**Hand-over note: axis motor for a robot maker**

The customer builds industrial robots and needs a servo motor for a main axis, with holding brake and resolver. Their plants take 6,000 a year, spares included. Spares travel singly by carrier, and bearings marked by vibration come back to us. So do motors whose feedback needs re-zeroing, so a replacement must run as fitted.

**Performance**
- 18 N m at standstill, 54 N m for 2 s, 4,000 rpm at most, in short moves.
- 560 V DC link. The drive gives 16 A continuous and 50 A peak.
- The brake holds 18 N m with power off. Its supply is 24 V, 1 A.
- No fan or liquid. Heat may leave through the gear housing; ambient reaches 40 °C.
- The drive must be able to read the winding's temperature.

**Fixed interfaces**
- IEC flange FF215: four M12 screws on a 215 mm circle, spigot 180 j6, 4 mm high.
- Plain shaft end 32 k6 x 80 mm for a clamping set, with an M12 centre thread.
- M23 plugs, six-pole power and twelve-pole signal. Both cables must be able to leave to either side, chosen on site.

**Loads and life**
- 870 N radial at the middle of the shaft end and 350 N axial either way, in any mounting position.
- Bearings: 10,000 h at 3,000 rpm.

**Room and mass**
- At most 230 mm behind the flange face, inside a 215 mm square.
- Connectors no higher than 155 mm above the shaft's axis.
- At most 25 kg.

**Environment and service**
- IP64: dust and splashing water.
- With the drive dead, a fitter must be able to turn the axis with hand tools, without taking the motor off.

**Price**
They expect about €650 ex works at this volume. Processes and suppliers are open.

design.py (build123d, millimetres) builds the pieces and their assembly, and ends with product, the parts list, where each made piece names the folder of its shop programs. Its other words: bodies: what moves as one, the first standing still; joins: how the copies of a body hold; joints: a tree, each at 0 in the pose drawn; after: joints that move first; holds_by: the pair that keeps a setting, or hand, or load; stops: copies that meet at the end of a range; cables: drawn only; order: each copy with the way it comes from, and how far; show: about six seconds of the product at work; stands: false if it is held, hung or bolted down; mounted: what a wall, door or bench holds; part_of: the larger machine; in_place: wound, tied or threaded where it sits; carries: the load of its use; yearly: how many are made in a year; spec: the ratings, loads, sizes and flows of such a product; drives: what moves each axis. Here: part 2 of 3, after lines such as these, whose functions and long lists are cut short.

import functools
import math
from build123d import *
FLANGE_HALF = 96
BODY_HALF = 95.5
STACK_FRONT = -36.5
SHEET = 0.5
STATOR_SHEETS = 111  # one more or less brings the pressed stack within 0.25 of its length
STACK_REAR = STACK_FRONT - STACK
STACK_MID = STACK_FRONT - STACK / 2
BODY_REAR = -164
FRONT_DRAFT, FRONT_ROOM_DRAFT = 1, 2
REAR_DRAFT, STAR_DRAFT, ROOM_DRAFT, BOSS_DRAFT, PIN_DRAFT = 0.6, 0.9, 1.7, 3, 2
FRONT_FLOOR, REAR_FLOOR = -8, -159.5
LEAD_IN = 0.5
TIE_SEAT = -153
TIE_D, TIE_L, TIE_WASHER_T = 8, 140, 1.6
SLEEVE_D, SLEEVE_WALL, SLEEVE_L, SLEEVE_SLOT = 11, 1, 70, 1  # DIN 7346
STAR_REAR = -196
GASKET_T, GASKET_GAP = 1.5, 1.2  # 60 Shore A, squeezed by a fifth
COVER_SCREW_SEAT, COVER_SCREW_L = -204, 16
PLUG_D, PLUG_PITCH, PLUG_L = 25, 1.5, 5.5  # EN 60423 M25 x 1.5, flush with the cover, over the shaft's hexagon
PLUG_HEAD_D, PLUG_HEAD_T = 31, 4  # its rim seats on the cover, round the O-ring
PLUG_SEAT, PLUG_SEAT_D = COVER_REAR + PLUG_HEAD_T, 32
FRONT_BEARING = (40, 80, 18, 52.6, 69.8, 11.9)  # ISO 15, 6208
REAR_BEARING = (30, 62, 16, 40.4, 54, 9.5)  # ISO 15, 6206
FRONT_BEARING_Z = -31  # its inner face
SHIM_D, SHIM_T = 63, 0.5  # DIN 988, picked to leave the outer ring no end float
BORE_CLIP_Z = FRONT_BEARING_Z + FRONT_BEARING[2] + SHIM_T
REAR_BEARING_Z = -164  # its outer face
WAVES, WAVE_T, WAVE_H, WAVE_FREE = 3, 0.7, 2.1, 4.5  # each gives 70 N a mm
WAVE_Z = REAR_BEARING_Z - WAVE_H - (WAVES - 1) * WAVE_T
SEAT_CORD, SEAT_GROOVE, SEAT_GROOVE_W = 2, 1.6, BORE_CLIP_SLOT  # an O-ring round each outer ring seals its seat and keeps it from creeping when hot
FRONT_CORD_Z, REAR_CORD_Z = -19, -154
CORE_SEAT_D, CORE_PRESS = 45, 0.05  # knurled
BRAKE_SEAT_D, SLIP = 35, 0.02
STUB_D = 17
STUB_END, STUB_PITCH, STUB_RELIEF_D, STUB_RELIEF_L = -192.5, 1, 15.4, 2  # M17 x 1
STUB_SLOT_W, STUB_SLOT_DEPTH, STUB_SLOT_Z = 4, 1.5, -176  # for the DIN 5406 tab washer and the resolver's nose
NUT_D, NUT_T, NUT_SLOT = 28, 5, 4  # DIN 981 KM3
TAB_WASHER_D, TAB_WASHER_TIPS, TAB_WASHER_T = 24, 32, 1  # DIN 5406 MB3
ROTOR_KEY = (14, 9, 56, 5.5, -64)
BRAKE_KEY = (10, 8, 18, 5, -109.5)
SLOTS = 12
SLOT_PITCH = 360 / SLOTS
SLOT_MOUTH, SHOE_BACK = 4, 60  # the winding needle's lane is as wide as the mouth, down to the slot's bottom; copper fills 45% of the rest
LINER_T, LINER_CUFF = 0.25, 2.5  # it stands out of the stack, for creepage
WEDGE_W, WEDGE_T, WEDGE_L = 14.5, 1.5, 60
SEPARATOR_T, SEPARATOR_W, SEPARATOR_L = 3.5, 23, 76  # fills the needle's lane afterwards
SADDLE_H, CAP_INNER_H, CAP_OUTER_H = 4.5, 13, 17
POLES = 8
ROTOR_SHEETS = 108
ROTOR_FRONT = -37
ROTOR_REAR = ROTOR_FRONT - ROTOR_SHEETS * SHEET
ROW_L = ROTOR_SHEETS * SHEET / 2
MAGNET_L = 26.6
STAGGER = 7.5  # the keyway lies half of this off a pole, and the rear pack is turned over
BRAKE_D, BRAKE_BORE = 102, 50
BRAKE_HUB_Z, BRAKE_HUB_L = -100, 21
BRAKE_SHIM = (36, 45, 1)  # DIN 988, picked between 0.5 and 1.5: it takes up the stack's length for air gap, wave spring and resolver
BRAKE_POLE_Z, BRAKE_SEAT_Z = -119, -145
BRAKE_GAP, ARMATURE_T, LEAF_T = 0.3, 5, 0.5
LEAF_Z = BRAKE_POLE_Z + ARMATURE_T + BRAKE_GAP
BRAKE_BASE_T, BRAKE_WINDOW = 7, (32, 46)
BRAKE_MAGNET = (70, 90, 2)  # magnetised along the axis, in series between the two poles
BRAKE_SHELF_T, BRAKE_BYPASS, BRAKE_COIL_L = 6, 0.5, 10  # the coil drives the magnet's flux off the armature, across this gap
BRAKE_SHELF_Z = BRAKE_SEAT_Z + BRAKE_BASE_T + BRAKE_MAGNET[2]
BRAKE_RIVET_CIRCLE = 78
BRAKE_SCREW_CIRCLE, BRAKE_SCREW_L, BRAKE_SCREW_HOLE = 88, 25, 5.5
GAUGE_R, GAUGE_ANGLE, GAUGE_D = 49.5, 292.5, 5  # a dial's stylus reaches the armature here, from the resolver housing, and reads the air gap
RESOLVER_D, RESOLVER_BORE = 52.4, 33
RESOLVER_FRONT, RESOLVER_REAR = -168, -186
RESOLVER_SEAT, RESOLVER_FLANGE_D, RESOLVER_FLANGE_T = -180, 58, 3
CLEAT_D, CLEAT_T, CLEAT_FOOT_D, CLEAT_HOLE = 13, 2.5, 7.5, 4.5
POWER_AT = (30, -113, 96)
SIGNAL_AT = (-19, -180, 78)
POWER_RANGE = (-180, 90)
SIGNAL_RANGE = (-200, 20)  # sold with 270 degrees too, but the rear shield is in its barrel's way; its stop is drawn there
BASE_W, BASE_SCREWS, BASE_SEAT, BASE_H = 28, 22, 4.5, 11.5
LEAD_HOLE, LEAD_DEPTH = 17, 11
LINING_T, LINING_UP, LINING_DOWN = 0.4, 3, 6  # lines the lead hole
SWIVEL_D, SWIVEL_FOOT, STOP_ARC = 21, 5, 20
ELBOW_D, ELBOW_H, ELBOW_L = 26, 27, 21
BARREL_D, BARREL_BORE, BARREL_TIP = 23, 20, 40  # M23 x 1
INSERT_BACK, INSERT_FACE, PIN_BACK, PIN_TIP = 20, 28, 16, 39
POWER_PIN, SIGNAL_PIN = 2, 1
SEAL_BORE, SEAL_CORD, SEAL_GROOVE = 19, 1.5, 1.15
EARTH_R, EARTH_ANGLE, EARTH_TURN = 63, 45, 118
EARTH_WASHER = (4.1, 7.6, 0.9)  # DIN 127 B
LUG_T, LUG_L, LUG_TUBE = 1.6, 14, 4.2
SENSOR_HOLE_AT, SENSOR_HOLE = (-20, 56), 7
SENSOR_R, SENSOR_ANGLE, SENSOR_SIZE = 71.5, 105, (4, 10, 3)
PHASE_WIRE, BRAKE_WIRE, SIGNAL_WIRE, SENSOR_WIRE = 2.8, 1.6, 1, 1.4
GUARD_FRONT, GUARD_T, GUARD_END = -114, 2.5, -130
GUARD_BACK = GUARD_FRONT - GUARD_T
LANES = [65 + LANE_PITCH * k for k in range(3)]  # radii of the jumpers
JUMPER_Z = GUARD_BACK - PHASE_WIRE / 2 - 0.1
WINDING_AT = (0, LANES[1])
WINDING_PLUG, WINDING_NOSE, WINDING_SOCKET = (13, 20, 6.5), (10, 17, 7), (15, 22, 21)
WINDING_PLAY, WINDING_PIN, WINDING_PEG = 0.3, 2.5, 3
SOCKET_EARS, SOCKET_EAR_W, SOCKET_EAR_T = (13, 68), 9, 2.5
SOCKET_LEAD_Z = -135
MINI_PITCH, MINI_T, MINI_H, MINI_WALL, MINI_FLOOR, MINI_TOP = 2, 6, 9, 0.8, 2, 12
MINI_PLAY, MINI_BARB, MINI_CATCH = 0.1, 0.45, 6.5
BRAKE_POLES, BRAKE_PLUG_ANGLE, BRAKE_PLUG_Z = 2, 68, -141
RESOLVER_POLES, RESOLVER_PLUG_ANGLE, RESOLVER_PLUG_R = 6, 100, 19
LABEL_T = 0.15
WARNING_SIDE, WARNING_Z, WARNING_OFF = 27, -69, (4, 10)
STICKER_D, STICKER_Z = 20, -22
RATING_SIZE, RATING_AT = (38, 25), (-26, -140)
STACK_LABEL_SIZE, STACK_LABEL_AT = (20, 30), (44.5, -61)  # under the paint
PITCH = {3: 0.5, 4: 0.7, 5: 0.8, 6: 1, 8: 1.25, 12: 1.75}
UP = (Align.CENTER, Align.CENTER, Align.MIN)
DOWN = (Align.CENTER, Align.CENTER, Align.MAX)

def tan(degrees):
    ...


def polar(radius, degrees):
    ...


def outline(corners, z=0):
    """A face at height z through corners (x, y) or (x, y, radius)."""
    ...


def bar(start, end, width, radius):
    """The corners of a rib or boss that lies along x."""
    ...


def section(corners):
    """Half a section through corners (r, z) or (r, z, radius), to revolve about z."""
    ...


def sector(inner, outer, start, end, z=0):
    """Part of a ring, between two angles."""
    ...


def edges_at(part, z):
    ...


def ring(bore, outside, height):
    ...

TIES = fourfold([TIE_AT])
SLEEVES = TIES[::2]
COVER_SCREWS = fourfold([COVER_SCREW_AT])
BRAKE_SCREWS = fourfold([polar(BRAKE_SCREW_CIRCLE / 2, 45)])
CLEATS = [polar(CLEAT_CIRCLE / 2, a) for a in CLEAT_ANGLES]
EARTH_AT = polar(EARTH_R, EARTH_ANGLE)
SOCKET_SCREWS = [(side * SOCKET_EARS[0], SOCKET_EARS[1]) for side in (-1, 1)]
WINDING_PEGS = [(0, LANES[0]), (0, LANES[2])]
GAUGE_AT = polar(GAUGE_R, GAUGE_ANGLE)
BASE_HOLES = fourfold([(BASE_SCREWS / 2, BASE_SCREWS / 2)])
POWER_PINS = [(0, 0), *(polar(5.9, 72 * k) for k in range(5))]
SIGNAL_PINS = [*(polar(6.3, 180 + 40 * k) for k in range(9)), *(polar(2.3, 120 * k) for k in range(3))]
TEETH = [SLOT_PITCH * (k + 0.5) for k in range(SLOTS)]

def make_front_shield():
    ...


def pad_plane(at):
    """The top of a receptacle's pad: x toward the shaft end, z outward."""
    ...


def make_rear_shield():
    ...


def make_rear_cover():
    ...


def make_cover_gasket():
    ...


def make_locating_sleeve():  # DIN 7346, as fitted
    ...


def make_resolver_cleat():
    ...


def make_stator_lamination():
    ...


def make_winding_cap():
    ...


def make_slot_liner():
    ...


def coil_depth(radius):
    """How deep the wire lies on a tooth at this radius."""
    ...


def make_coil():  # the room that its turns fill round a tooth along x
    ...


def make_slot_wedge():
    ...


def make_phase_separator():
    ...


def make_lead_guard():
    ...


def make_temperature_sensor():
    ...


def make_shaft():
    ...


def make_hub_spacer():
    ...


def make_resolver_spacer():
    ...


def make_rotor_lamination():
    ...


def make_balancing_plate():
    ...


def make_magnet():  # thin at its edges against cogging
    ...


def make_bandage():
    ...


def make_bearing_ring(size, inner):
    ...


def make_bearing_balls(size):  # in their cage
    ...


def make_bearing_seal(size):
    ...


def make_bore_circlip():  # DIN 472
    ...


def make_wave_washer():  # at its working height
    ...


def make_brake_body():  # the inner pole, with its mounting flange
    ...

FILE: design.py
def make_brake_outer_pole():
    inner, outer, outside, top = BRAKE_WINDOW[0] + BRAKE_BYPASS, BRAKE_WINDOW[1], BRAKE_D / 2, BRAKE_SHELF_Z + BRAKE_SHELF_T
    with BuildPart() as pole:
        revolve(section([(inner, BRAKE_SHELF_Z), (outside, BRAKE_SHELF_Z), (outside, BRAKE_POLE_Z), (outer, BRAKE_POLE_Z), (outer, top), (inner, top)]), Axis.Z)
        with Locations(GAUGE_AT):
            Hole(GAUGE_D / 2)
    return pole.part


def brake_rivets(start):
    return PolarLocations(BRAKE_RIVET_CIRCLE / 2, 3, start)


def make_brake_hub():
    bore, flange, rear = BRAKE_SEAT_D / 2, LEAF_Z + LEAF_T, BRAKE_HUB_Z - BRAKE_HUB_L
    boss, rim, neck = BRAKE_BORE / 2 + 1, BRAKE_D / 2 - 3, BRAKE_BORE / 2 - 1
    with BuildPart() as hub:
        revolve(section([(bore + LEAD_IN, BRAKE_HUB_Z), (boss, BRAKE_HUB_Z), (boss, flange + 5), (rim, flange + 5), (rim, flange), (neck, flange), (neck, rear), (bore, rear), (bore, BRAKE_HUB_Z - LEAD_IN)]), Axis.Z)
        with Locations((0, 0, rear)):  # DIN 6885 keyway
            Box(BRAKE_KEY[0], bore + 3.3, BRAKE_HUB_L, align=(Align.CENTER, Align.MIN, Align.MIN), mode=Mode.SUBTRACT)
        with Locations((0, 0, flange)):
            with brake_rivets(0):  # room for the armature's rivets
                Cylinder(4, 5, align=UP, mode=Mode.SUBTRACT)
            with brake_rivets(60):  # its own rivets through the leaf spring
                Cylinder(2, LEAF_T, align=DOWN)
                with Locations((0, 0, -LEAF_T)):
                    Cylinder(3.5, 1.5, align=DOWN)
    return hub.part


def make_brake_leaf():  # it bends with the armature's stroke, but is drawn flat
    with BuildPart() as leaf:
        add(ring(BRAKE_RIVET_CIRCLE - 14, BRAKE_RIVET_CIRCLE + 14, LEAF_T))
        with PolarLocations(BRAKE_RIVET_CIRCLE / 2, 6):
            Hole(2.02)
    return leaf.part


def make_brake_armature():
    with BuildPart() as armature:
        add(ring(BRAKE_BORE + 1, BRAKE_D, ARMATURE_T))
        with brake_rivets(60):
            Hole(4)
        with Locations((0, 0, ARMATURE_T)):
            with brake_rivets(0):
                Cylinder(2, BRAKE_GAP + LEAF_T, align=UP)
                with Locations((0, 0, BRAKE_GAP + LEAF_T)):
                    Cylinder(3.5, 1.5, align=UP)
    return armature.part


def make_key(width, height, length):  # DIN 6885 A
    with BuildPart() as key:
        with BuildSketch():
            SlotOverall(length, width)
        extrude(amount=height)
        chamfer(edges_at(key, 0) + edges_at(key, height), 0.4)
    return key.part


# Resolver


def make_resolver_stator():
    case, flange, bore, back = RESOLVER_D / 2 - SLIP, RESOLVER_FLANGE_D / 2, RESOLVER_BORE / 2, RESOLVER_SEAT - RESOLVER_FLANGE_T
    with BuildPart() as stator:
        revolve(section([(case - 2, RESOLVER_FRONT), (case - LEAD_IN, RESOLVER_FRONT), (case, RESOLVER_FRONT - LEAD_IN), (case, RESOLVER_SEAT), (flange, RESOLVER_SEAT), (flange, back), (case, back), (case, RESOLVER_REAR),
                         (case - 2, RESOLVER_REAR), (case - 2, RESOLVER_REAR + 5), (bore, RESOLVER_REAR + 5), (bore, RESOLVER_FRONT - 5), (case - 2, RESOLVER_FRONT - 5)]), Axis.Z)
    return stator.part


def make_resolver_winding():
    inner, outer = RESOLVER_BORE / 2 + 1, RESOLVER_D / 2 - 2.5
    with BuildPart() as winding:
        revolve(section([(inner, 0), (outer, 0), (outer, 5, 1), (inner, 5, 1)]), Axis.Z)
    return winding.part


def stub_nose(z, length):
    """What enters the stub's slot from a ring round it."""
    return Pos(0, STUB_D / 2 - STUB_SLOT_DEPTH + 0.2, z) * Box(STUB_SLOT_W - 2 * SLIP, 2 * STUB_SLOT_DEPTH, length, align=(Align.CENTER, Align.MIN, Align.MIN), mode=Mode.PRIVATE)


def make_resolver_rotor():
    bore, rim, sleeve = STUB_D / 2, RESOLVER_BORE / 2 - 0.3, NUT_D / 2
    with BuildPart() as rotor:
        revolve(section([(bore + LEAD_IN, RESOLVER_FRONT), (sleeve, RESOLVER_FRONT), (sleeve, RESOLVER_FRONT - 5), (rim, RESOLVER_FRONT - 5),
                         (rim, RESOLVER_REAR + 5), (sleeve, RESOLVER_REAR + 5), (sleeve, RESOLVER_REAR), (bore, RESOLVER_REAR), (bore, RESOLVER_FRONT - LEAD_IN)]), Axis.Z)
        add(stub_nose(RESOLVER_REAR, 6))
    return rotor.part


# Inner connectors


def winding_nose(grow):
    """The outline of the winding plug's nose; one corner is cut off as a key."""
    x, y, key = WINDING_NOSE[0] / 2 + grow, WINDING_NOSE[1] / 2 + grow, 3
    return [(-x, -y), (x, -y), (x, y), (key - x, y), (-x, y - key)]


def winding_pins(z, length):
    """Three power contacts on one side, and the sensor's two on the other."""
    power = [Pos(2.5, lane - LANES[1], z) * Solid.make_cylinder(WINDING_PIN / 2, length) for lane in LANES]
    return power + [Pos(-3.5, y, z) * Solid.make_cylinder(SIGNAL_PIN / 2, length) for y in (-1.5, 1.5)]


def make_winding_plug():
    back = GUARD_BACK - WINDING_PLUG[2]
    with BuildPart() as plug:
        with Locations((0, 0, GUARD_BACK)):
            Box(*WINDING_PLUG, align=DOWN)
            with Locations(*[(x, y - LANES[1]) for x, y in WINDING_PEGS]):
                Cylinder(WINDING_PEG / 2 - 0.05, GUARD_T, align=UP)
        extrude(outline(winding_nose(0), back), -WINDING_NOSE[2])
        chamfer(edges_at(plug, back - WINDING_NOSE[2]), LEAD_IN)
        add(winding_pins(back - WINDING_NOSE[2], WINDING_NOSE[2]), mode=Mode.SUBTRACT)
    return plug.part


def make_winding_socket():
    mouth, floor = BRAKE_SEAT_Z + WINDING_SOCKET[2], GUARD_BACK - WINDING_PLUG[2] - WINDING_NOSE[2] - 1
    with BuildPart() as socket:
        with Locations((0, 0, BRAKE_SEAT_Z)):
            Box(*WINDING_SOCKET, align=UP)
        extrude(outline(winding_nose(WINDING_PLAY), mouth), floor - mouth, mode=Mode.SUBTRACT)
        chamfer(socket.faces().sort_by(Axis.Z)[-1].inner_wires()[0].edges(), 1)
        add(winding_pins(floor, WINDING_NOSE[2] - 2))
        with BuildSketch(Plane.XY.offset(BRAKE_SEAT_Z)):
            with Locations((0, SOCKET_EARS[1] - LANES[1])):
                SlotCenterToCenter(2 * SOCKET_EARS[0], SOCKET_EAR_W)
                with GridLocations(2 * SOCKET_EARS[0], 0, 2, 1):
                    Circle(2.25, mode=Mode.SUBTRACT)
        extrude(amount=SOCKET_EAR_T)
    return socket.part


def mini_outline(poles, grow):
    """The outline of a small socket's mouth; one corner is cut off as a key."""
    x, y, key = MINI_T / 2 - MINI_WALL + grow, (poles + 1) * MINI_PITCH / 2 + grow, 1.2
    return [(-x, -y), (x, -y), (x, y), (key - x, y), (-x, y - key)]


def make_mini_socket(poles):  # its plug comes from +z
    with BuildPart() as socket:
        Box(MINI_T, (poles + 1) * MINI_PITCH + 2 * MINI_WALL, MINI_H, align=UP)
        extrude(outline(mini_outline(poles, 0), MINI_FLOOR), MINI_H, mode=Mode.SUBTRACT)
        with Locations((MINI_T / 2, 0, MINI_CATCH)):  # window for the barb
            Box(MINI_T / 2, MINI_PITCH + 0.4, 2.5, align=DOWN, mode=Mode.SUBTRACT)
    return socket.part


def make_mini_plug(poles):
    face, catch = MINI_T / 2 - MINI_WALL - MINI_PLAY, MINI_CATCH - MINI_PLAY
    with BuildPart() as plug:
        extrude(outline(mini_outline(poles, -MINI_PLAY), MINI_FLOOR), MINI_TOP - MINI_FLOOR)
        chamfer(edges_at(plug, MINI_FLOOR), 0.3)
        extrude(section([(face, catch - 2), (face + MINI_BARB, catch - 0.4), (face + MINI_BARB, catch), (face, catch)]), MINI_PITCH / 2, both=True)
        with Locations((face - MINI_WALL, 0, MINI_FLOOR + 1)):  # a slit frees the latch's arm, which a finger presses in
            Box(MINI_WALL, poles * MINI_PITCH + 4, MINI_TOP, align=(Align.MAX, Align.CENTER, Align.MIN), mode=Mode.SUBTRACT)
    return plug.part


# Angled M23 receptacles: z is the swivel, the barrel points along x


def make_receptacle_base(travel):
    with BuildPart() as base:
        with BuildSketch():
            RectangleRounded(BASE_W, BASE_W, 2.5)
        extrude(amount=BASE_H)
        revolve(section([(ELBOW_D / 2 + 0.5, BASE_H), (BASE_W * 0.65, BASE_SEAT + 2.5), (BASE_W, BASE_SEAT + 2.5), (BASE_W, BASE_H)]), Axis.Z, mode=Mode.SUBTRACT)
        with Locations(*[Location((*p, BASE_SEAT), 45 + 90 * k) for k, p in enumerate(BASE_HOLES)]):
            Cylinder(3.1, BASE_H, align=UP, mode=Mode.SUBTRACT)
            Box(6, 6.2, BASE_H, align=(Align.MIN, Align.CENTER, Align.MIN), mode=Mode.SUBTRACT)
            Hole(1.6)
        # Swivel seat, the stop's track and the O-ring's groove
        with Locations((0, 0, BASE_H)):
            CounterBoreHole(LEAD_HOLE / 2, SWIVEL_D / 2, BASE_H - SWIVEL_FOOT)
        extrude(sector(LEAD_HOLE / 2 - 1, SWIVEL_D / 2, travel[0] - STOP_ARC / 2, travel[1] + STOP_ARC / 2, SWIVEL_FOOT - 2), 2, mode=Mode.SUBTRACT)
        add(ring(SEAL_BORE - 0.2, SEAL_BORE + 2 * SEAL_CORD + 1, SEAL_GROOVE), mode=Mode.SUBTRACT)
    return base.part


def make_receptacle_lining():  # tight in the base, with play in the shield's hole
    tight, loose = LEAD_HOLE / 2, LEAD_HOLE / 2 - 0.05
    with BuildPart() as lining:
        revolve(section([(loose - LINING_T, -LINING_DOWN), (loose, -LINING_DOWN), (loose, 0), (tight, 0), (tight, LINING_UP), (loose - LINING_T, LINING_UP)]), Axis.Z)
    return lining.part


def make_receptacle_elbow():  # the snap ring that keeps it in its base, inside the bought unit, isn't drawn
    r, neck, spigot = ELBOW_D / 2, ELBOW_D / 2 - 1.2, SWIVEL_D / 2 - 0.04
    top, along = ELBOW_H + r, Plane((0, 0, ELBOW_H), x_dir=(0, 0, 1), z_dir=(1, 0, 0))
    with BuildPart() as lid:  # the back, closed along a slanting seam
        extrude(outline(bar(-r + 0.5, r, ELBOW_D + 0.8, 7.5), BASE_H + 2), ELBOW_H + 2)
        extrude(Plane.YZ * outline([(-r - 1, 0), (r + 1, 0), (r + 1, top + 1, 11), (-r - 1, top + 1, 11)]), ELBOW_D, both=True, mode=Mode.INTERSECT)
        extrude(section([(-ELBOW_D, 0), (-6, 0), (-6, BASE_H + 3), (4, ELBOW_H - 5), (-6, ELBOW_H + 5), (-6, 2 * top), (-ELBOW_D, 2 * top)]), ELBOW_D, both=True, mode=Mode.INTERSECT)
    with BuildPart() as elbow:
        add(lid.part)
        revolve(section([(0, SWIVEL_FOOT), (spigot - LEAD_IN, SWIVEL_FOOT), (spigot, SWIVEL_FOOT + LEAD_IN), (spigot, BASE_H), (neck, BASE_H), (neck, ELBOW_H - 1), (0, ELBOW_H - 1)]), Axis.Z)
        with BuildSketch(along.offset(-6.5)):
            Circle(r)
        extrude(amount=ELBOW_L + 6.5)
        extrude(section([(-9, top - 2), (ELBOW_L - 2, top - 2), (ELBOW_L - 2, top + 0.2), (-9, top + 0.9)]), 2.5, both=True)
        # Way for the leads, and the stop
        revolve(section([(0, 0), (LEAD_HOLE / 2, 0), (LEAD_HOLE / 2, BASE_H + 2), (LEAD_HOLE / 2 + 1, BASE_H + 4), (LEAD_HOLE / 2 + 1, ELBOW_H), (0, ELBOW_H)]), Axis.Z, mode=Mode.SUBTRACT)
        with BuildSketch(along.offset(-9.5)):
            Circle(BARREL_BORE / 2)
        extrude(amount=2 * ELBOW_L, mode=Mode.SUBTRACT)
        extrude(sector(LEAD_HOLE / 2 + 0.2, spigot - LEAD_IN - 0.1, -STOP_ARC / 2, STOP_ARC / 2, SWIVEL_FOOT - 1.8), 1.8)
    return elbow.part


def make_receptacle_barrel():  # z along the barrel, from the swivel
    bore, thread, nose, collar = BARREL_BORE / 2, BARREL_D / 2, BARREL_D / 2 - 0.7, ELBOW_D / 2 - 0.2
    start = ELBOW_L + 6
    with BuildPart() as barrel:
        revolve(section([(bore, ELBOW_L), (collar, ELBOW_L), (collar, start - 3), (nose, start - 2), (nose, start), (thread, start + 0.6), (thread, start + 7), (nose, start + 7.6),
                         (nose, BARREL_TIP), (bore, BARREL_TIP)]), Axis.Z)
        with Locations((0, 0, start - 0.5)):  # flats for the quick-lock plug
            with PolarLocations(nose + 1.05, 3, 30):
                Box(2, 8, 9, align=UP, mode=Mode.SUBTRACT)
    return barrel.part


def make_receptacle_insert(pins, pin, shroud):
    with BuildPart() as insert:
        with Locations((0, 0, INSERT_BACK)):
            Cylinder(BARREL_BORE / 2, INSERT_FACE - INSERT_BACK, align=UP)
        with Locations((0, 0, INSERT_FACE)):
            add(ring(BARREL_BORE - 1.8, BARREL_BORE, shroud))
            with PolarLocations(BARREL_BORE / 2 - 1.2, 1, 180):  # the plug's key
                Box(1.4, 1.6, shroud, align=UP)
        with Locations(*pins):
            Cylinder(pin / 2, BARREL_TIP, align=UP, mode=Mode.SUBTRACT)
    return insert.part


def make_contact(pin, wire):
    cup = wire / 2 + 0.3
    with BuildPart() as contact:
        revolve(section([(0, PIN_BACK), (cup, PIN_BACK), (cup, INSERT_BACK), (pin / 2, INSERT_BACK), (pin / 2, PIN_TIP, 0.4 * pin), (0, PIN_TIP)]), Axis.Z)
    return contact.part


# Standard parts

SOCKET_HEADS = {3: (5.5, 2.5), 4: (7, 3), 5: (8.5, 4), 8: (13, 6)}  # head, key


def shank(d, length):
    tip = min(0.6, 0.12 * d)
    return [(d / 2, 0), (d / 2, tip - length), (d / 2 - tip, -length), (0, -length)]


def make_cap_screw(d, length):  # ISO 4762
    head, key = SOCKET_HEADS[d]
    with BuildPart() as screw:
        revolve(section([(0, d), (0.45 * head, d), (head / 2, 0.9 * d), (head / 2, 0), *shank(d, length)]), Axis.Z)
        with BuildSketch(Plane.XY.offset(d)):
            RegularPolygon(key / 2, 6, major_radius=False)
        extrude(amount=-0.55 * d, mode=Mode.SUBTRACT)
    return screw.part


def make_lock_nut():  # DIN 981
    bore, r = STUB_D / 2, NUT_D / 2
    with BuildPart() as nut:
        revolve(section([(bore, 0), (r - 2, 0), (r, 1.2), (r, NUT_T), (bore, NUT_T)]), Axis.Z)
        with PolarLocations(r, 4):
            Box(NUT_SLOT, NUT_SLOT, NUT_T, align=UP, mode=Mode.SUBTRACT)
    return nut.part


def make_tab_washer():  # DIN 5406, with one tab bent into the nut
    r, tabs, width = TAB_WASHER_D / 2, 11, NUT_SLOT - 0.2
    with BuildPart() as washer:
        add(ring(STUB_D, TAB_WASHER_D, TAB_WASHER_T))
        add(stub_nose(0, TAB_WASHER_T))
        with PolarLocations(r - 1, tabs - 1, 90 + 360 / tabs, 360 - 360 / tabs):
            Box(TAB_WASHER_TIPS / 2 - r + 1, width, TAB_WASHER_T, align=(Align.MIN, Align.CENTER, Align.MIN))
        bent = [(r - 1, 0), (r + 0.2 + TAB_WASHER_T, 0), (r + 0.2 + TAB_WASHER_T, TAB_WASHER_T + 3), (r + 0.2, TAB_WASHER_T + 3), (r + 0.2, TAB_WASHER_T), (r - 1, TAB_WASHER_T)]
        extrude(Plane.YZ * outline(bent), width / 2, both=True)
    return washer.part


def make_access_plug():
    r, head = PLUG_D / 2, PLUG_HEAD_D / 2
    with BuildPart() as plug:
        revolve(section([(0, PLUG_HEAD_T), (head - 0.5, PLUG_HEAD_T), (head, PLUG_HEAD_T - 0.5), (head, 0), (r + 2, 0), (r + 2, SEAL_GROOVE), (r, SEAL_GROOVE), (r, 0.8 - PLUG_L), (r - 0.8, -PLUG_L), (0, -PLUG_L)]), Axis.Z)
        with BuildSketch(Plane.XY.offset(PLUG_HEAD_T)):
            RegularPolygon(5, 6, major_radius=False)
        extrude(amount=-6, mode=Mode.SUBTRACT)
    return plug.part


def make_o_ring(bore, cord):
    with BuildPart() as seal:
        Torus((bore + cord) / 2, cord / 2)
    return seal.part


def make_grommet():
    wall, waist, rim, bore = REAR_FLOOR - BODY_REAR, SENSOR_HOLE / 2 + 0.1, SENSOR_HOLE / 2 + 2, 2.3
    with BuildPart() as grommet:
        revolve(section([(bore, -1.5), (rim, -1.5, 1), (rim, 0), (waist, 0), (waist, wall), (rim, wall), (rim, wall + 1.5, 1), (bore, wall + 1.5)]), Axis.Z)
    return grommet.part


def make_earth_lug():  # the wire leaves along x
    palm, barrel = 8, 7
    with BuildPart() as lug:
        with BuildSketch():
            Circle(palm / 2)
            with Locations((palm / 4, 0)):
                Rectangle(palm / 2 + 0.2, palm)
            Circle(2.15, mode=Mode.SUBTRACT)
        extrude(amount=LUG_T)
        with BuildSketch(Plane.YZ.offset(palm / 2)):
            with Locations((0, LUG_T / 2)):
                RectangleRounded(palm, LUG_T, 0.2 * LUG_T)
        with BuildSketch(Plane.YZ.offset(LUG_L - barrel)):
            with Locations((0, LUG_TUBE / 2)):
                RectangleRounded(LUG_TUBE, LUG_TUBE, LUG_TUBE / 2 - 0.02)
        loft()
        with BuildSketch(Plane.YZ.offset(LUG_L - barrel)):
            with Locations((0, LUG_TUBE / 2)):
                Circle(LUG_TUBE / 2)
                Circle(1.3, mode=Mode.SUBTRACT)
        extrude(amount=barrel)
    return lug.part


def make_warning_label():
    with BuildPart() as label:
        extrude(outline([(*polar(WARNING_SIDE / math.sqrt(3), 120 * k), 1) for k in range(3)]), LABEL_T)
    return label.part


def make_sticker():
    with BuildPart() as label:
        Cylinder(STICKER_D / 2, LABEL_T, align=UP)
    return label.part


def make_square_label(across, along):
    with BuildPart() as label:
        with BuildSketch():
            RectangleRounded(along, across, 1.5)
        extrude(amount=LABEL_T)
    return label.part


# Places. The shaft points along the product's +x, and the flange's edge stands on the floor.

MOTOR = Plane((0, 0, FLANGE_HALF), x_dir=(0, 1, 0), z_dir=(1, 0, 0)).location
POWER = MOTOR * pad_plane(POWER_AT).location
SIGNAL = MOTOR * pad_plane(SIGNAL_AT).location * Rot(0, 0, -90)
BARREL = Plane((0, 0, ELBOW_H), x_dir=(0, 1, 0), z_dir=(1, 0, 0)).location


def on_axis(z=0, turn=0, at=(0, 0)):
    return MOTOR * Location((*at, z), (0, 0, turn))


def from_rear(z, at=(0, 0)):
    return on_axis(z, 0, at) * Rot(180, 0, 0)


def radial(radius, angle, z):
    """A place on a cylinder round the axis: z points outward, x toward the shaft end."""
    return Plane((*polar(radius, angle), z), x_dir=(0, 0, 1), z_dir=(*polar(1, angle), 0)).location


def coil_top(radius):
    return STACK_REAR - SADDLE_H - coil_depth(radius)


SENSOR = on_axis(0, SENSOR_ANGLE) * Location((SENSOR_R, 0, coil_top(SENSOR_R)), (0, SLOT_PITCH / 2, 0))
ROWS = (on_axis(ROTOR_FRONT, -STAGGER / 2), on_axis(ROTOR_REAR, STAGGER / 2) * Rot(0, 180, 0))  # each pack's outer face; its sheets lie toward -z
BRAKE_PLUG = MOTOR * radial(BRAKE_D / 2, BRAKE_PLUG_ANGLE, BRAKE_PLUG_Z)
RESOLVER_PLUG = MOTOR * radial(RESOLVER_PLUG_R, RESOLVER_PLUG_ANGLE, RESOLVER_REAR - MINI_T / 2) * Rot(0, 0, 180)


# Leads


def lead(d, finish, corners, moving=None):
    """A cable along straight runs between corners, bent at a little over three diameters; its last run lies in the body `moving`."""
    corners = [Vector(c) for c in corners]
    ways = [(b - a).normalized() for a, b in zip(corners, corners[1:])]
    points = [(corners[0], ways[0])]
    for corner, before, after in zip(corners[1:], ways, ways[1:]):
        reach = 3.3 * d * tan(before.get_angle(after) / 2)
        points += [(corner - before * reach, before), (corner + after * reach, after)]
    points.append((corners[-1], ways[-1]))
    bodies = ["frame"] * (len(points) - 3) + [moving or "frame"] * 3
    return {"d": d, "finish": finish, "through": [[body, list(p), list(w)] for body, (p, w) in zip(bodies, points)]}


def spot(place, *point):
    return (place * Pos(*point)).position


def to_pin(place, pin, below):
    """Corners from under a receptacle's pad up through its swivel to the crimp cup of a contact."""
    across, up = pin
    return [spot(place, -up, across, -below), spot(place, -up, across, ELBOW_H + up), spot(place, PIN_BACK, across, ELBOW_H + up)]


def terminal(tooth, radius, side, z=None):
    """Where the wire enters (side 1) or leaves (side -1) the coil on that tooth, or a point behind it."""
    return spot(on_axis(0, TEETH[tooth % SLOTS]), radius, 4 * side, z or coil_top(radius))


def along_lane(radius, first, last):
    """Corners in a jumper's lane, at each spoke and tooth from behind the tooth first down to before the tooth last."""
    return [spot(on_axis(JUMPER_Z, SLOT_PITCH * (first + 0.5 - k / 2)), radius + 0.2, 0, 0) for k in range(1, round(2 * (first - last)))]


def jumper(first, last, radius, side=1):
    """From the end of one coil round the axis to another coil."""
    corners = [terminal(first, radius, -1), terminal(first, radius, -1, JUMPER_Z), *along_lane(radius, first, last), terminal(last, radius, side, JUMPER_Z), terminal(last, radius, side)]
    return lead(PHASE_WIRE, "beige silicone", corners)


def from_mini_plug(place, pole, poles, reach):
    """The first two corners of a lead that leaves a small plug."""
    return [spot(place, -0.8, MINI_PITCH * (pole - (poles - 1) / 2), z) for z in (MINI_TOP, MINI_TOP + reach)]


def under_power_pad(pin, height, start):
    """Corners from the height start along the axis, forward between the pad's ribs, and up to a power contact."""
    across = POWER_PINS[pin][0]
    return [spot(MOTOR, POWER_AT[0] + across, height, start), *to_pin(POWER, POWER_PINS[pin], POWER_AT[2] - height)]


def leads():
    cables = []
    plug, socket = WINDING_PLUG[0] / 2, WINDING_SOCKET[0] / 2
    # U, V and W: first tooth, lane, contact. Four coils in series; the last ends meet in the star.
    for tooth, lane, pin, colour in ((2, LANES[2], 4, "grey"), (1, LANES[1], 5, "black"), (0, LANES[0], 1, "brown")):
        start = [terminal(tooth, lane, 1), terminal(tooth, lane, 1, JUMPER_Z), *along_lane(lane, 2.5, tooth)[::-1]]
        cables.append(lead(PHASE_WIRE, "beige silicone", [*start, spot(MOTOR, plug, lane - 0.8, JUMPER_Z)]))
        cables += [jumper(tooth - 3 * k, tooth - 3 * k - 3, lane) for k in range(3)]
        corners = [spot(MOTOR, x, lane, SOCKET_LEAD_Z) for x in (socket, POWER_AT[0] + POWER_PINS[pin][0])]
        cables.append(lead(PHASE_WIRE, f"{colour} plastic", corners + to_pin(POWER, POWER_PINS[pin], 10.3), "power elbow"))
    cables += [jumper(tooth, tooth - 1, LANES[2], side=-1) for tooth in (5, 4)]
    # Earth
    lug = on_axis(BRAKE_SEAT_Z + LUG_TUBE / 2, EARTH_TURN, EARTH_AT)
    cables.append(lead(PHASE_WIRE, "green plastic", [spot(lug, LUG_L, 0, 0), spot(lug, 26, 0, 0), *under_power_pad(0, 85, -137)], "power elbow"))
    # Brake + and -
    for pole, (pin, colour) in enumerate(((3, "blue"), (2, "red"))):
        cables.append(lead(BRAKE_WIRE, f"{colour} plastic", from_mini_plug(BRAKE_PLUG, pole, BRAKE_POLES, 8) + under_power_pad(pin, 87, BRAKE_PLUG_Z), "power elbow"))
    # Resolver: excitation, sine and cosine
    for pole, (pin, colour) in enumerate(((2, "orange"), (1, "white"), (10, "blue"), (0, "yellow"), (8, "black"), (7, "red"))):
        rise = to_pin(SIGNAL, (SIGNAL_PINS[pin][0], -SIGNAL_PINS[pin][1]), 18)
        cables.append(lead(SIGNAL_WIRE, f"{colour} plastic", from_mini_plug(RESOLVER_PLUG, pole, RESOLVER_POLES, 5) + rise, "signal elbow"))
    # Temperature sensor: to the winding's plug, and from its socket through the rear wall
    for pin, side in ((4, 1), (5, -1)):
        foot, z = spot(SENSOR, side, 0, -SENSOR_SIZE[2]), JUMPER_Z - 2
        cables.append(lead(SENSOR_WIRE, "white plastic", [foot, (z, foot.Y, foot.Z), spot(MOTOR, -plug, LANES[1] + 1.5 * side, z)]))
        x, y = SENSOR_HOLE_AT[0] - 0.6 * side, SENSOR_HOLE_AT[1] + 0.6 * side
        corners = [spot(MOTOR, across, LANES[0] + 1.5 * side, SOCKET_LEAD_Z) for across in (-socket, x)] + [spot(MOTOR, x, y, z) for z in (REAR_FLOOR + 8, BODY_REAR - 3)]
        rise = to_pin(SIGNAL, (SIGNAL_PINS[pin][0], -SIGNAL_PINS[pin][1]), SIGNAL_AT[2] - y)
        cables.append(lead(SENSOR_WIRE, "white plastic", corners + rise, "signal elbow"))
    return cables


if __name__ == "__main__":
    stator_sheet, rotor_sheet, plate, magnet = make_stator_lamination(), make_rotor_lamination(), make_balancing_plate(), make_magnet()
    cap, liner, coil, wedge, separator = make_winding_cap(), make_slot_liner(), make_coil(), make_slot_wedge(), make_phase_separator()
    sleeve, cleat, resolver_winding, warning = make_locating_sleeve(), make_resolver_cleat(), make_resolver_winding(), make_warning_label()
    front_seal, rear_seal = make_bearing_seal(FRONT_BEARING), make_bearing_seal(REAR_BEARING)
    elbow, barrel, o_ring = make_receptacle_elbow(), make_receptacle_barrel(), make_o_ring(SEAL_BORE, SEAL_CORD)
    lining = make_receptacle_lining()
    power_pin, signal_pin = make_contact(POWER_PIN, PHASE_WIRE), make_contact(SIGNAL_PIN, SIGNAL_WIRE)
    tie_screw, brake_screw, cover_screw = make_cap_screw(TIE_D, TIE_L), make_cap_screw(5, BRAKE_SCREW_L), make_cap_screw(4, COVER_SCREW_L)
    cleat_screw, base_screw, short_screw, tie_washer = make_cap_screw(4, 12), make_cap_screw(3, 10), make_cap_screw(4, 10), ring(8.4, 16, TIE_WASHER_T)
    cleat_z, brake_floor = RESOLVER_SEAT - RESOLVER_FLANGE_T, BRAKE_SEAT_Z + BRAKE_BASE_T
    window, wave_washer = [2 * r for r in BRAKE_WINDOW], make_wave_washer()
    assembly = Compound(children=[
        on_axis() * make_front_shield(),  # Front shield-1
        on_axis() * make_rear_shield(),  # Rear shield-1
        on_axis() * make_rear_cover(),  # Rear cover-1
        on_axis(STAR_REAR - (GASKET_GAP + GASKET_T) / 2) * make_cover_gasket(),  # Cover gasket-1
        *[on_axis(STACK_MID - SLEEVE_L / 2, 0, p) * sleeve for p in SLEEVES],  # Locating sleeve
        *[on_axis(STACK_FRONT - SHEET * (k + 1)) * stator_sheet for k in range(STATOR_SHEETS)],  # Stator lamination
        *[place * cap for place in (on_axis(STACK_FRONT), from_rear(STACK_REAR))],  # Winding cap
        *[on_axis(STACK_MID, SLOT_PITCH * k) * liner for k in range(SLOTS)],  # Slot liner
        *[on_axis(STACK_MID, a) * coil for a in TEETH],  # Coil
        *[on_axis(STACK_MID, SLOT_PITCH * k) * Pos(SHOE_BACK + LINER_T + WEDGE_T / 2, 0) * wedge for k in range(SLOTS)],  # Slot wedge
        *[on_axis(STACK_MID, SLOT_PITCH * k) * Pos(SHOE_BACK + LINER_T + WEDGE_T + SEPARATOR_W / 2, 0) * separator for k in range(SLOTS)],  # Phase separator
        SENSOR * make_temperature_sensor(),  # Temperature sensor-1
        on_axis() * make_lead_guard(),  # Lead guard-1
        on_axis(0, 0, WINDING_AT) * make_winding_plug(),  # Winding plug-1
        on_axis(0, 0, WINDING_AT) * make_winding_socket(),  # Winding socket-1
        *[on_axis(BRAKE_SEAT_Z + SOCKET_EAR_T, 0, p) * short_screw for p in SOCKET_SCREWS],  # Socket screw
        on_axis() * make_shaft(),  # Shaft-1
        MOTOR * radial(CORE_SEAT_D / 2 - ROTOR_KEY[3], 90, ROTOR_KEY[4]) * make_key(*ROTOR_KEY[:3]),  # Rotor key-1
        *[row * Pos(0, 0, -SHEET * (k + 1)) * rotor_sheet for row in ROWS for k in range(ROTOR_SHEETS // 2)],  # Rotor lamination
        *[row * plate for row in ROWS],  # Balancing plate

        *[row * Location((0, 0, -(ROW_L + MAGNET_L) / 2), (0, 0, 360 / POLES * k)) * magnet for row in ROWS for k in range(POLES)],  # Magnet
        on_axis(ROTOR_REAR) * make_bandage(),  # Bandage-1
        on_axis(FRONT_BEARING_Z) * make_bearing_ring(FRONT_BEARING, True),  # Front bearing inner ring-1
        on_axis(FRONT_BEARING_Z) * make_bearing_ring(FRONT_BEARING, False),  # Front bearing outer ring-1
        on_axis(FRONT_BEARING_Z) * make_bearing_balls(FRONT_BEARING),  # Front bearing balls-1
        *[place * front_seal for place in (on_axis(FRONT_BEARING_Z + FRONT_BEARING[2] - 2), from_rear(FRONT_BEARING_Z + 2))],  # Front bearing seal
        on_axis(FRONT_CORD_Z) * make_o_ring(FRONT_BEARING[1] + SEAT_GROOVE - SEAT_CORD, SEAT_CORD),  # Front seat O-ring-1
        on_axis(BORE_CLIP_Z - SHIM_T) * ring(SHIM_D, FRONT_BEARING[1] - 0.1, SHIM_T),  # Shim ring-1
        on_axis(BORE_CLIP_Z, -90) * make_bore_circlip(),  # Bore circlip-1
        on_axis(REAR_BEARING_Z) * make_bearing_ring(REAR_BEARING, True),  # Rear bearing inner ring-1
        on_axis(REAR_BEARING_Z) * make_bearing_ring(REAR_BEARING, False),  # Rear bearing outer ring-1
        on_axis(REAR_BEARING_Z) * make_bearing_balls(REAR_BEARING),  # Rear bearing balls-1
        *[place * rear_seal for place in (on_axis(REAR_BEARING_Z + REAR_BEARING[2] - 2), from_rear(REAR_BEARING_Z + 2))],  # Rear bearing seal
        on_axis(REAR_CORD_Z) * make_o_ring(REAR_BEARING[1] + SEAT_GROOVE - SEAT_CORD, SEAT_CORD),  # Rear seat O-ring-1
        *[on_axis(WAVE_Z + WAVE_T * k) * wave_washer for k in range(WAVES)],  # Wave spring washer
        MOTOR * radial(BRAKE_SEAT_D / 2 - BRAKE_KEY[3], 90, BRAKE_KEY[4]) * make_key(*BRAKE_KEY[:3]),  # Parallel key-1
        on_axis(BRAKE_HUB_Z) * ring(*BRAKE_SHIM),  # Brake shim-1
        on_axis() * make_brake_hub(),  # Brake hub-1
        on_axis(LEAF_Z) * make_brake_leaf(),  # Brake leaf spring-1
        on_axis(BRAKE_POLE_Z) * make_brake_armature(),  # Brake armature-1
        on_axis() * make_brake_body(),  # Brake body-1
        on_axis() * make_brake_outer_pole(),  # Brake outer pole-1
        on_axis(BRAKE_SHELF_Z + BRAKE_SHELF_T) * ring(*window, BRAKE_COIL_L),  # Brake coil-1
        on_axis(brake_floor) * ring(*BRAKE_MAGNET),  # Brake magnet-1
        BRAKE_PLUG * make_mini_socket(BRAKE_POLES),  # Brake socket-1
        BRAKE_PLUG * make_mini_plug(BRAKE_POLES),  # Brake plug-1
        on_axis(REAR_BEARING_Z + REAR_BEARING[2]) * make_hub_spacer(),  # Hub spacer-1
        on_axis(RESOLVER_FRONT) * make_resolver_spacer(),  # Resolver spacer-1
        *[from_rear(BODY_REAR, p) * brake_screw for p in BRAKE_SCREWS],  # Brake screw
        on_axis() * make_resolver_stator(),  # Resolver stator-1
        *[place * resolver_winding for place in (on_axis(RESOLVER_FRONT - 5), from_rear(RESOLVER_REAR + 5))],  # Resolver winding
        on_axis() * make_resolver_rotor(),  # Resolver rotor-1
        RESOLVER_PLUG * make_mini_socket(RESOLVER_POLES),  # Resolver socket-1
        RESOLVER_PLUG * make_mini_plug(RESOLVER_POLES),  # Resolver plug-1
        on_axis(RESOLVER_REAR) * Rot(0, 180, 0) * make_tab_washer(),  # Tab washer-1
        from_rear(RESOLVER_REAR - TAB_WASHER_T) * make_lock_nut(),  # Lock nut-1
        *[on_axis(cleat_z, 0, p) * cleat for p in CLEATS],  # Resolver cleat
        *[from_rear(cleat_z - CLEAT_T, p) * cleat_screw for p in CLEATS],  # Cleat screw
        *[from_rear(TIE_SEAT, p) * tie_washer for p in TIES],  # Tie washer
        *[from_rear(TIE_SEAT - TIE_WASHER_T, p) * tie_screw for p in TIES],  # Tie screw
        *[from_rear(COVER_SCREW_SEAT, p) * cover_screw for p in COVER_SCREWS],  # Cover screw
        on_axis(PLUG_SEAT - SEAL_GROOVE / 2) * make_o_ring(PLUG_D, SEAL_CORD),  # Sealing ring-1
        from_rear(PLUG_SEAT) * make_access_plug(),  # Access plug-1
        on_axis(BRAKE_SEAT_Z, EARTH_TURN, EARTH_AT) * make_earth_lug(),  # Earth lug-1
        on_axis(BRAKE_SEAT_Z + LUG_T, 0, EARTH_AT) * ring(*EARTH_WASHER),  # Earth washer-1
        on_axis(BRAKE_SEAT_Z + LUG_T + EARTH_WASHER[2], 0, EARTH_AT) * short_screw,  # Earth screw-1
        on_axis(BODY_REAR, 0, SENSOR_HOLE_AT) * make_grommet(),  # Grommet-1
        POWER * make_receptacle_base(POWER_RANGE),  # Power base-1
        POWER * lining,  # Power lining-1
        POWER * elbow,  # Power elbow-1
        POWER * BARREL * barrel,  # Power barrel-1
        POWER * BARREL * make_receptacle_insert(POWER_PINS, POWER_PIN, BARREL_TIP - INSERT_FACE),  # Power insert-1
        *[POWER * BARREL * Pos(*p) * power_pin for p in POWER_PINS],  # Power contact
        SIGNAL * make_receptacle_base(SIGNAL_RANGE),  # Signal base-1
        SIGNAL * lining,  # Signal lining-1
        SIGNAL * elbow,  # Signal elbow-1
        SIGNAL * BARREL * barrel,  # Signal barrel-1
        SIGNAL * BARREL * make_receptacle_insert(SIGNAL_PINS, SIGNAL_PIN, 3),  # Signal insert-1
        *[SIGNAL * BARREL * Pos(*p) * signal_pin for p in SIGNAL_PINS],  # Signal contact
        *[place * Pos(0, 0, SEAL_GROOVE / 2) * o_ring for place in (POWER, SIGNAL)],  # Receptacle O-ring
        *[place * Pos(*p, BASE_SEAT) * base_screw for place in (POWER, SIGNAL) for p in BASE_HOLES],  # Receptacle screw
        MOTOR * radial(BODY_HALF, 180, WARNING_Z) * Pos(0, WARNING_OFF[0]) * warning,  # Warning label-1
        MOTOR * radial(BODY_HALF, 90, WARNING_Z) * Pos(0, WARNING_OFF[1]) * warning,  # Warning label-2
        MOTOR * radial(BODY_HALF, 0, WARNING_Z) * Pos(0, -WARNING_OFF[0]) * warning,  # Warning label-3
        MOTOR * radial(FLANGE_HALF, 90, 0) * Rot(0, -FRONT_DRAFT, 0) * Pos(STICKER_Z, 0) * make_sticker(),  # Test sticker-1
        MOTOR * radial(BODY_HALF, 90, STACK_REAR) * Rot(0, -REAR_DRAFT, 0) * Pos(RATING_AT[1] - STACK_REAR, RATING_AT[0]) * make_square_label(*RATING_SIZE),  # Rating plate-1
        MOTOR * radial(BODY_HALF, 180, STACK_LABEL_AT[1]) * Pos(0, -STACK_LABEL_AT[0]) * make_square_label(*STACK_LABEL_SIZE),  # Stack label-1
    ])


def copies(name, count, first=1):
    return [f"{name}-{k}" for k in range(first, first + count)]


def one(*names):
    return [f"{name}-1" for name in names]


def made(folder, material, finish, **more):
    return {"folder": folder, "material": material, "finish": finish, **more}


def bought(name, material, finish, grams, **more):
    return {"bought": name, "material": material, "finish": finish, "grams": grams, **more}


def put(names, way, travel):
    return {"put": [names] if isinstance(names, str) else names, "from": list(way), "travel": travel}


def outward(angle):
    return (0, *polar(1, angle))


FRONT, REAR, ABOVE = (1, 0, 0), (-1, 0, 0), (0, 0, 1)
AXIS_AT = [0, 0, FLANGE_HALF]
BLACK = "#1d1d20 paint"
BEARING_6208 = "ball bearing 6208-2RS C3, 40 x 80 x 18, FKM seals, hot grease"
BEARING_6206 = "ball bearing 6206-2RS C3, 30 x 62 x 16, FKM seals, hot grease"
BRAKE = "permanent-magnet holding brake 22 N m, 24 V 20 W, bore 35"
WINDING_CONNECTOR = "blind-mate connector, keyed, floating contacts, 3 poles 630 V 45 A and 2 signal poles behind reinforced insulation"
RESOLVER = "hollow-shaft resolver size 21, 4 pole pairs, 7 V 10 kHz, bore 17 with drive nose"
POWER_RECEPTACLE = "M23 power receptacle, angled, rotatable with friction lock, 5 + PE, 630 V 28 A continuous"
SIGNAL_RECEPTACLE = "M23 signal receptacle, angled, rotatable with friction lock, 12 pins, 160 V 7 A"
STATOR_STACK, ROTOR_STACK = copies("Stator lamination", STATOR_SHEETS), copies("Rotor lamination", ROTOR_SHEETS)
PACKS = ROTOR_STACK[:ROTOR_SHEETS // 2], ROTOR_STACK[ROTOR_SHEETS // 2:]
MAGNET_ANGLES = [360 / POLES * k - STAGGER / 2 for k in range(POLES)] + [180 - 360 / POLES * k + STAGGER / 2 for k in range(POLES)]
MAGNETS, COILS, LINERS = copies("Magnet", 2 * POLES), copies("Coil", SLOTS), copies("Slot liner", SLOTS)
WEDGES, SEPARATORS = copies("Slot wedge", SLOTS), copies("Phase separator", SLOTS)
POWER_HEAD = one("Power elbow", "Power barrel", "Power insert") + copies("Power contact", len(POWER_PINS))
SIGNAL_HEAD = one("Signal elbow", "Signal barrel", "Signal insert") + copies("Signal contact", len(SIGNAL_PINS))
LABEL_SHEET = STATOR_STACK[round((STACK_FRONT - WARNING_Z + WARNING_SIDE / 6) / SHEET)]


def bearing(end):
    return one(f"{end} bearing inner ring", f"{end} bearing outer ring", f"{end} bearing balls") + copies(f"{end} bearing seal", 2)


product = {
    "name": "Robot servo motor, 18 N m, with holding brake and resolver",
    "yearly": 6000,
    "part_of": "industrial robot",
    "stands": False,
    "mounted": ["Front shield-1"],
    "pieces": {
        # The front shield is tempered to T6 before it is machined, and only its face stays bare: its sides are painted with the body
        "Front shield": made("front_shield", "aluminium A356", "aluminium"),
        "Rear shield": made("rear_shield", "aluminium A380", BLACK),
        "Rear cover": made("rear_cover", "aluminium A380", BLACK),
        "Cover gasket": made("cover_gasket", "rubber FKM", "black rubber"),
        "Stator lamination": made("stator_lamination", "electrical steel M400-50A", BLACK),  # only the outside of the bonded stack is painted, with the body
        "Winding cap": made("winding_cap", "PPS-GF40", "black plastic"),
        "Slot wedge": made("slot_wedge", "phenolic laminate", "brown plastic"),
        "Phase separator": made("phase_separator", "phenolic laminate", "brown plastic"),
        "Lead guard": made("lead_guard", "PPS-GF40", "black plastic"),
        "Shaft": made("shaft", "steel C45", "bright steel"),
        "Rotor lamination": made("rotor_lamination", "electrical steel M400-50A", "grey steel"),
        "Balancing plate": made("balancing_plate", "stainless steel 304", "stainless steel"),
        "Resolver cleat": made("resolver_cleat", "free-cutting steel 11SMnPb30", "zinc steel"),
        "Hub spacer": made("hub_spacer", "free-cutting steel 11SMnPb30", "steel"),
        "Resolver spacer": made("resolver_spacer", "free-cutting steel 11SMnPb30", "steel"),
        "Locating sleeve": bought(f"slotted spring pin DIN 7346 {SLEEVE_D} x {SLEEVE_L}, light duty, bare", "spring steel", "bright steel", 16.5),
        "Slot liner": bought("slot liner of aramid paper 0.25, creased", "aramid paper", "cream paper", 1),
        "Coil": bought("enamelled copper winding wire 2 x 1.25, class H, 34 turns, impregnated", "copper", "copper", 165),
        "Temperature sensor": bought("winding temperature sensor Pt1000, bead and leads in two sleeves, reinforced insulation to IEC 61800-5-1, 4 kV", "ceramic in PTFE", "white plastic", 0.4),
        "Winding plug": bought(WINDING_CONNECTOR, "PPS-GF40", "black plastic", 7),
        "Winding socket": bought(WINDING_CONNECTOR, "PPS-GF40", "black plastic", 13),
        "Magnet": bought("arc magnet NdFeB N38EH, R53 x 4 x 26.6, 39 degrees", "neodymium", "nickel", 27),
        "Bandage": bought("glass banding tape 0.3, resin-impregnated", "glass fibre in epoxy", "amber plastic", 11),
        "Rotor key": bought("parallel key DIN6885 A {} x {} x {}, steel C45".format(*ROTOR_KEY), "steel C45", "bright steel", 52),
        "Front bearing inner ring": bought(BEARING_6208, "bearing steel 100Cr6", "bright steel", 112),
        "Front bearing outer ring": bought(BEARING_6208, "bearing steel 100Cr6", "bright steel", 175),
        "Front bearing balls": bought(BEARING_6208, "bearing steel 100Cr6", "bright steel", 70),
        "Front bearing seal": bought(BEARING_6208, "rubber FKM", "#1560b0 rubber", 6),
        "Shim ring": bought("shim ring 63 x 80 x 0.5, steel, DIN 988", "steel strip, cold rolled", "steel", 7.4),
        "Bore circlip": bought("bore circlip DIN 472 80 x 2.5, groove 83.5 x 2.65", "spring steel", "blackened spring steel", 24.4, flexible=True),
        "Rear bearing inner ring": bought(BEARING_6206, "bearing steel 100Cr6", "bright steel", 62),
        "Rear bearing outer ring": bought(BEARING_6206, "bearing steel 100Cr6", "bright steel", 95),
        "Rear bearing balls": bought(BEARING_6206, "bearing steel 100Cr6", "bright steel", 36),
        "Rear bearing seal": bought(BEARING_6206, "rubber FKM", "#1560b0 rubber", 4),
        "Wave spring washer": bought(f"wave spring washer for bearing 6206, 61.6 x 52.3 x {WAVE_T}, free height {WAVE_FREE}, 168 N at {WAVE_H}", "spring steel", "bright steel", 4.6),
        "Front seat O-ring": {"bought": f"ORING {FRONT_BEARING[1]}x{SEAT_CORD}", "material": "rubber FKM"},
        "Rear seat O-ring": {"bought": f"ORING {REAR_BEARING[1]}x{SEAT_CORD}", "material": "rubber FKM"},
        "Parallel key": bought("parallel key DIN6885 A {} x {} x {}, steel C45".format(*BRAKE_KEY), "steel C45", "bright steel", 10),
        "Brake hub": bought(BRAKE, "steel", "blackened steel", 383),
        "Brake leaf spring": bought(BRAKE, "spring steel", "blued steel", 13),
        "Brake armature": bought(BRAKE, "steel", "nitrided grey steel", 235),
        "Brake body": bought(BRAKE, "steel", "zinc steel", 560,
                             threads=[{"male": False, "d": 5, "pitch": PITCH[5], "from": [*p, BRAKE_SEAT_Z], "to": [*p, BRAKE_SEAT_Z + BRAKE_BASE_T]} for p in BRAKE_SCREWS]),
        "Brake outer pole": bought(BRAKE, "steel", "zinc steel", 358),
        "Brake coil": bought(BRAKE, "copper, potted", "copper", 200),
        "Brake magnet": bought(BRAKE, "neodymium", "dark grey", 38),
        "Brake socket": bought(BRAKE, "PA6-GF30 V0", "white plastic", 0.4),
        "Brake plug": bought("crimp plug, keyed and latching, 2 poles, pitch 2, 3 A", "PA6 V0", "white plastic", 0.3),
        "Resolver stator": bought(RESOLVER, "laminated steel in a steel case", "steel", 135),
        "Resolver winding": bought(RESOLVER, "copper, varnished", "copper", 18),
        "Resolver rotor": bought(RESOLVER, "laminated steel with copper windings", "grey steel", 70),
        "Resolver socket": bought(RESOLVER, "PA6-GF30 V0", "white plastic", 0.8),
        "Resolver plug": bought("crimp plug, keyed and latching, 6 poles, pitch 2, 3 A", "PA6 V0", "white plastic", 0.7),
        "Brake shim": bought("shim ring 36 x 45 x 1, steel, DIN 988", "steel strip, cold rolled", "steel", 4.5),
        "Tab washer": bought("tab washer DIN 5406 MB3, 17 x 32 x 1", "steel", "bright steel", 3),
        # The brake, socket, cleat and tie screws go in with threadlocker.
        "Lock nut": bought("slotted lock nut DIN 981 KM3, M17 x 1, 28 x 5", "steel", "blackened steel", 13,
                           threads=[{"male": False, "d": STUB_D, "pitch": STUB_PITCH, "from": [0, 0, 0], "to": [0, 0, NUT_T]}]),
        "Socket screw": {"bought": "ISO4762 M4x10"},
        "Brake screw": {"bought": f"ISO4762 M5x{BRAKE_SCREW_L}"},
        "Cleat screw": {"bought": "ISO4762 M4x12"},
        "Tie screw": {"bought": f"ISO4762 M{TIE_D}x{TIE_L}", "finish": BLACK},
        "Tie washer": {"bought": f"ISO7089 M{TIE_D}", "finish": BLACK},
        "Cover screw": {"bought": f"ISO4762 M4x{COVER_SCREW_L}", "finish": BLACK},
        "Earth screw": {"bought": "ISO4762 M4x10"},
        "Earth washer": bought("spring lock washer M4, DIN 127 B, 4.1 x 7.6 x 0.9", "spring steel", "zinc steel", 0.2),
        "Receptacle screw": {"bought": "ISO4762 M3x10", "finish": "blackened steel"},
        "Sealing ring": {"bought": f"ORING {PLUG_D}x{SEAL_CORD}", "material": "rubber FKM"},
        "Access plug": bought("blind plug M25x1.5 EN 60423, head 31 x 4 with O-ring groove, hexagon socket 10", "brass", BLACK, 42,
                              threads=[{"male": True, "d": PLUG_D, "pitch": PLUG_PITCH, "from": [0, 0, 0], "to": [0, 0, -PLUG_L]}]),
        "Earth lug": bought("bare ring terminal 2.5 mm2, M4", "copper, tinned", "tin", 1.2),
        "Grommet": bought("rubber grommet for a 7 mm hole in a 4.5 mm wall, bore 4.6", "silicone", "black rubber", 0.4),
        "Power base": bought(POWER_RECEPTACLE, "zinc", BLACK, 26),
        "Power lining": bought(POWER_RECEPTACLE, "PA6 V0", "black plastic", 0.2),
        "Power elbow": bought(POWER_RECEPTACLE, "zinc", BLACK, 62),
        "Power barrel": bought(POWER_RECEPTACLE, "brass", "nickel", 17),
        "Power insert": bought(POWER_RECEPTACLE, "PA6-GF30 V0", "#8c2412 plastic", 4),
        "Power contact": bought(POWER_RECEPTACLE, "brass", "gold", 0.8),
        "Signal base": bought(SIGNAL_RECEPTACLE, "zinc", BLACK, 26),
        "Signal lining": bought(SIGNAL_RECEPTACLE, "PA6 V0", "black plastic", 0.2),
        "Signal elbow": bought(SIGNAL_RECEPTACLE, "zinc", BLACK, 62),
        "Signal barrel": bought(SIGNAL_RECEPTACLE, "brass", "nickel", 17),
        "Signal insert": bought(SIGNAL_RECEPTACLE, "PBT-GF30 V0", "#c4c9b0 plastic", 4),
        "Signal contact": bought(SIGNAL_RECEPTACLE, "brass", "gold", 0.2),
        "Receptacle O-ring": {"bought": f"ORING {SEAL_BORE}x{SEAL_CORD}", "material": "rubber FKM"},
        "Warning label": bought("self-adhesive hot-surface label, triangle 25", "PET", "#f2b705 plastic", 0.1),
        "Test sticker": bought("self-adhesive label, round 20", "PET", "#d98c8c plastic", 0.1),
        "Rating plate": bought("self-adhesive rating label 38 x 25", "PET", "#cfd0d4 plastic", 0.2),
        "Stack label": bought("self-adhesive label 30 x 20", "PET", BLACK, 0.1),
    },
    "bodies": {
        "frame": ["Front shield-1"],
        # Balls and cages run at 0.4 of the shaft's speed, but are listed with it
        "rotor": [*one("Shaft", "Bandage", "Rotor key", "Front bearing inner ring", "Front bearing balls", "Rear bearing inner ring", "Rear bearing balls", "Parallel key", "Brake shim", "Brake hub", "Brake leaf spring"),
                  *one("Hub spacer", "Resolver spacer", "Resolver rotor", "Tab washer", "Lock nut"), *ROTOR_STACK, *MAGNETS, *copies("Balancing plate", 2)],
        "armature": ["Brake armature-1"],
        "power elbow": POWER_HEAD,
        "signal elbow": SIGNAL_HEAD,
    },
    # Flange sealant closes the two joints between stack and shields, and isn't drawn. What is bonded to many sheets is joined to one of them
    "joins": [
        *[[a, b, "glue"] for pack in (STATOR_STACK, *PACKS) for a, b in zip(pack, pack[1:])],  # bonding varnish, baked under pressure
        *[[plate, pack[0], "glue"] for plate, pack in zip(copies("Balancing plate", 2), PACKS)],
        *[[sheet, "Shaft-1", "press"] for sheet in ROTOR_STACK + copies("Balancing plate", 2)],
        *[[name, ROTOR_STACK[ROTOR_SHEETS // 4 * (1 + 2 * (k // POLES))], "glue"] for k, name in enumerate(MAGNETS)],
        *[["Bandage-1", name, "glue"] for name in MAGNETS],
        *[[a, b, "glue"] for group, on in ((LINERS, COILS), (SEPARATORS, WEDGES), (WEDGES, LINERS)) for a, b in zip(group, on)],  # impregnating resin
        *[[name, cap, "tie"] for name in COILS for cap in copies("Winding cap", 2)],
        ["Winding cap-1", STATOR_STACK[0], "glue"],
        ["Winding cap-2", STATOR_STACK[-1], "glue"],
        ["Temperature sensor-1", COILS[TEETH.index(SENSOR_ANGLE)], "glue"],
        ["Lead guard-1", "Winding cap-2", "glue"],
        ["Winding plug-1", "Lead guard-1", "glue"],
        ["Brake plug-1", "Brake socket-1", "snap"],
        ["Resolver plug-1", "Resolver socket-1", "snap"],
        *[[sleeve, name, "press"] for sleeve in copies("Locating sleeve", 2) for name in one("Front shield", "Rear shield") + STATOR_STACK],
        ["Front bearing inner ring-1", "Shaft-1", "press"],
        ["Rear bearing inner ring-1", "Shaft-1", "press"],
        *[[name, LABEL_SHEET, "glue"] for name in copies("Warning label", 3) + one("Stack label")],
        ["Test sticker-1", "Front shield-1", "glue"],
        ["Rating plate-1", "Rear shield-1", "glue"],
    ],
    "joints": [
        {"name": "shaft", "type": "hinge", "on": "frame", "moves": "rotor", "at": AXIS_AT, "axis": FRONT, "after": {"brake": BRAKE_GAP}},
        {"name": "brake", "type": "slide", "on": "rotor", "moves": "armature", "at": [BRAKE_POLE_Z, 0, FLANGE_HALF], "axis": FRONT, "range": [0, BRAKE_GAP],
         "holds_by": one("Brake armature", "Brake body")},  # the magnet holds it on the poles until the coil drives its flux across the bypass gap
        {"name": "power swivel", "type": "hinge", "on": "frame", "moves": "power elbow", "at": list(POWER.position), "axis": ABOVE, "range": POWER_RANGE, "holds_by": one("Power base", "Power elbow")},
        {"name": "signal swivel", "type": "hinge", "on": "frame", "moves": "signal elbow", "at": list(SIGNAL.position), "axis": ABOVE, "range": SIGNAL_RANGE, "holds_by": one("Signal base", "Signal elbow")},
    ],
    "stops": [
        {"joint": "brake", "at": 0, "between": one("Brake armature", "Brake body")},
        {"joint": "brake", "at": BRAKE_GAP, "between": one("Brake armature", "Brake leaf spring")},
        *[{"joint": "power swivel", "at": end, "between": one("Power elbow", "Power base")} for end in POWER_RANGE],
        *[{"joint": "signal swivel", "at": end, "between": one("Signal elbow", "Signal base")} for end in SIGNAL_RANGE],
    ],
    "drives": [
        # Hot, 1.42 N m/A and 86 V per 1000 rpm. On a cooling flange it holds 18 N m at 13 A up to 2000 rpm, and 14 N m at 3000; 4000 rpm is for short moves.
        {"joint": "shaft", "by": one("Coil", "Magnet"), "rated": 18, "peak": 54, "speed": 4000 * 6, "brake": True},
    ],
    # Supplies, all from the robot's cabinet, which holds the fuses, and whose stop circuit drops the brake and then the drive:
    #   drive, from a 560 V DC link, 13 A and 41 A peak: power contacts U, V, W -> 2.5 mm2 leads -> winding socket and plug -> four coils a phase -> star
    #     the drive allows the peak for 2 s, which warms a power contact by 7 K, and 13 A rms over a cycle, under half of the contact's rating
    #   protective earth: middle power contact -> 2.5 mm2 lead -> lug on its own screw in the rear shield -> two spring sleeves -> every stator sheet and the front shield
    #   brake output, 24 V 0.85 A, with a varistor in the cabinet: two power contacts -> 0.5 mm2 leads -> brake plug -> brake coil
    #   resolver converter, 7 V 10 kHz 50 mA: six signal contacts -> 0.14 mm2 leads -> resolver plug -> excitation, sine and cosine windings
    #   temperature input, 1 mA: two signal contacts -> double-insulated 0.14 mm2 leads -> winding socket and plug -> Pt1000 on the rear winding head
    # The rear shield is wired while it is open, and no lead runs from it to the stator, so none needs a spare loop.
    "cables": leads(),
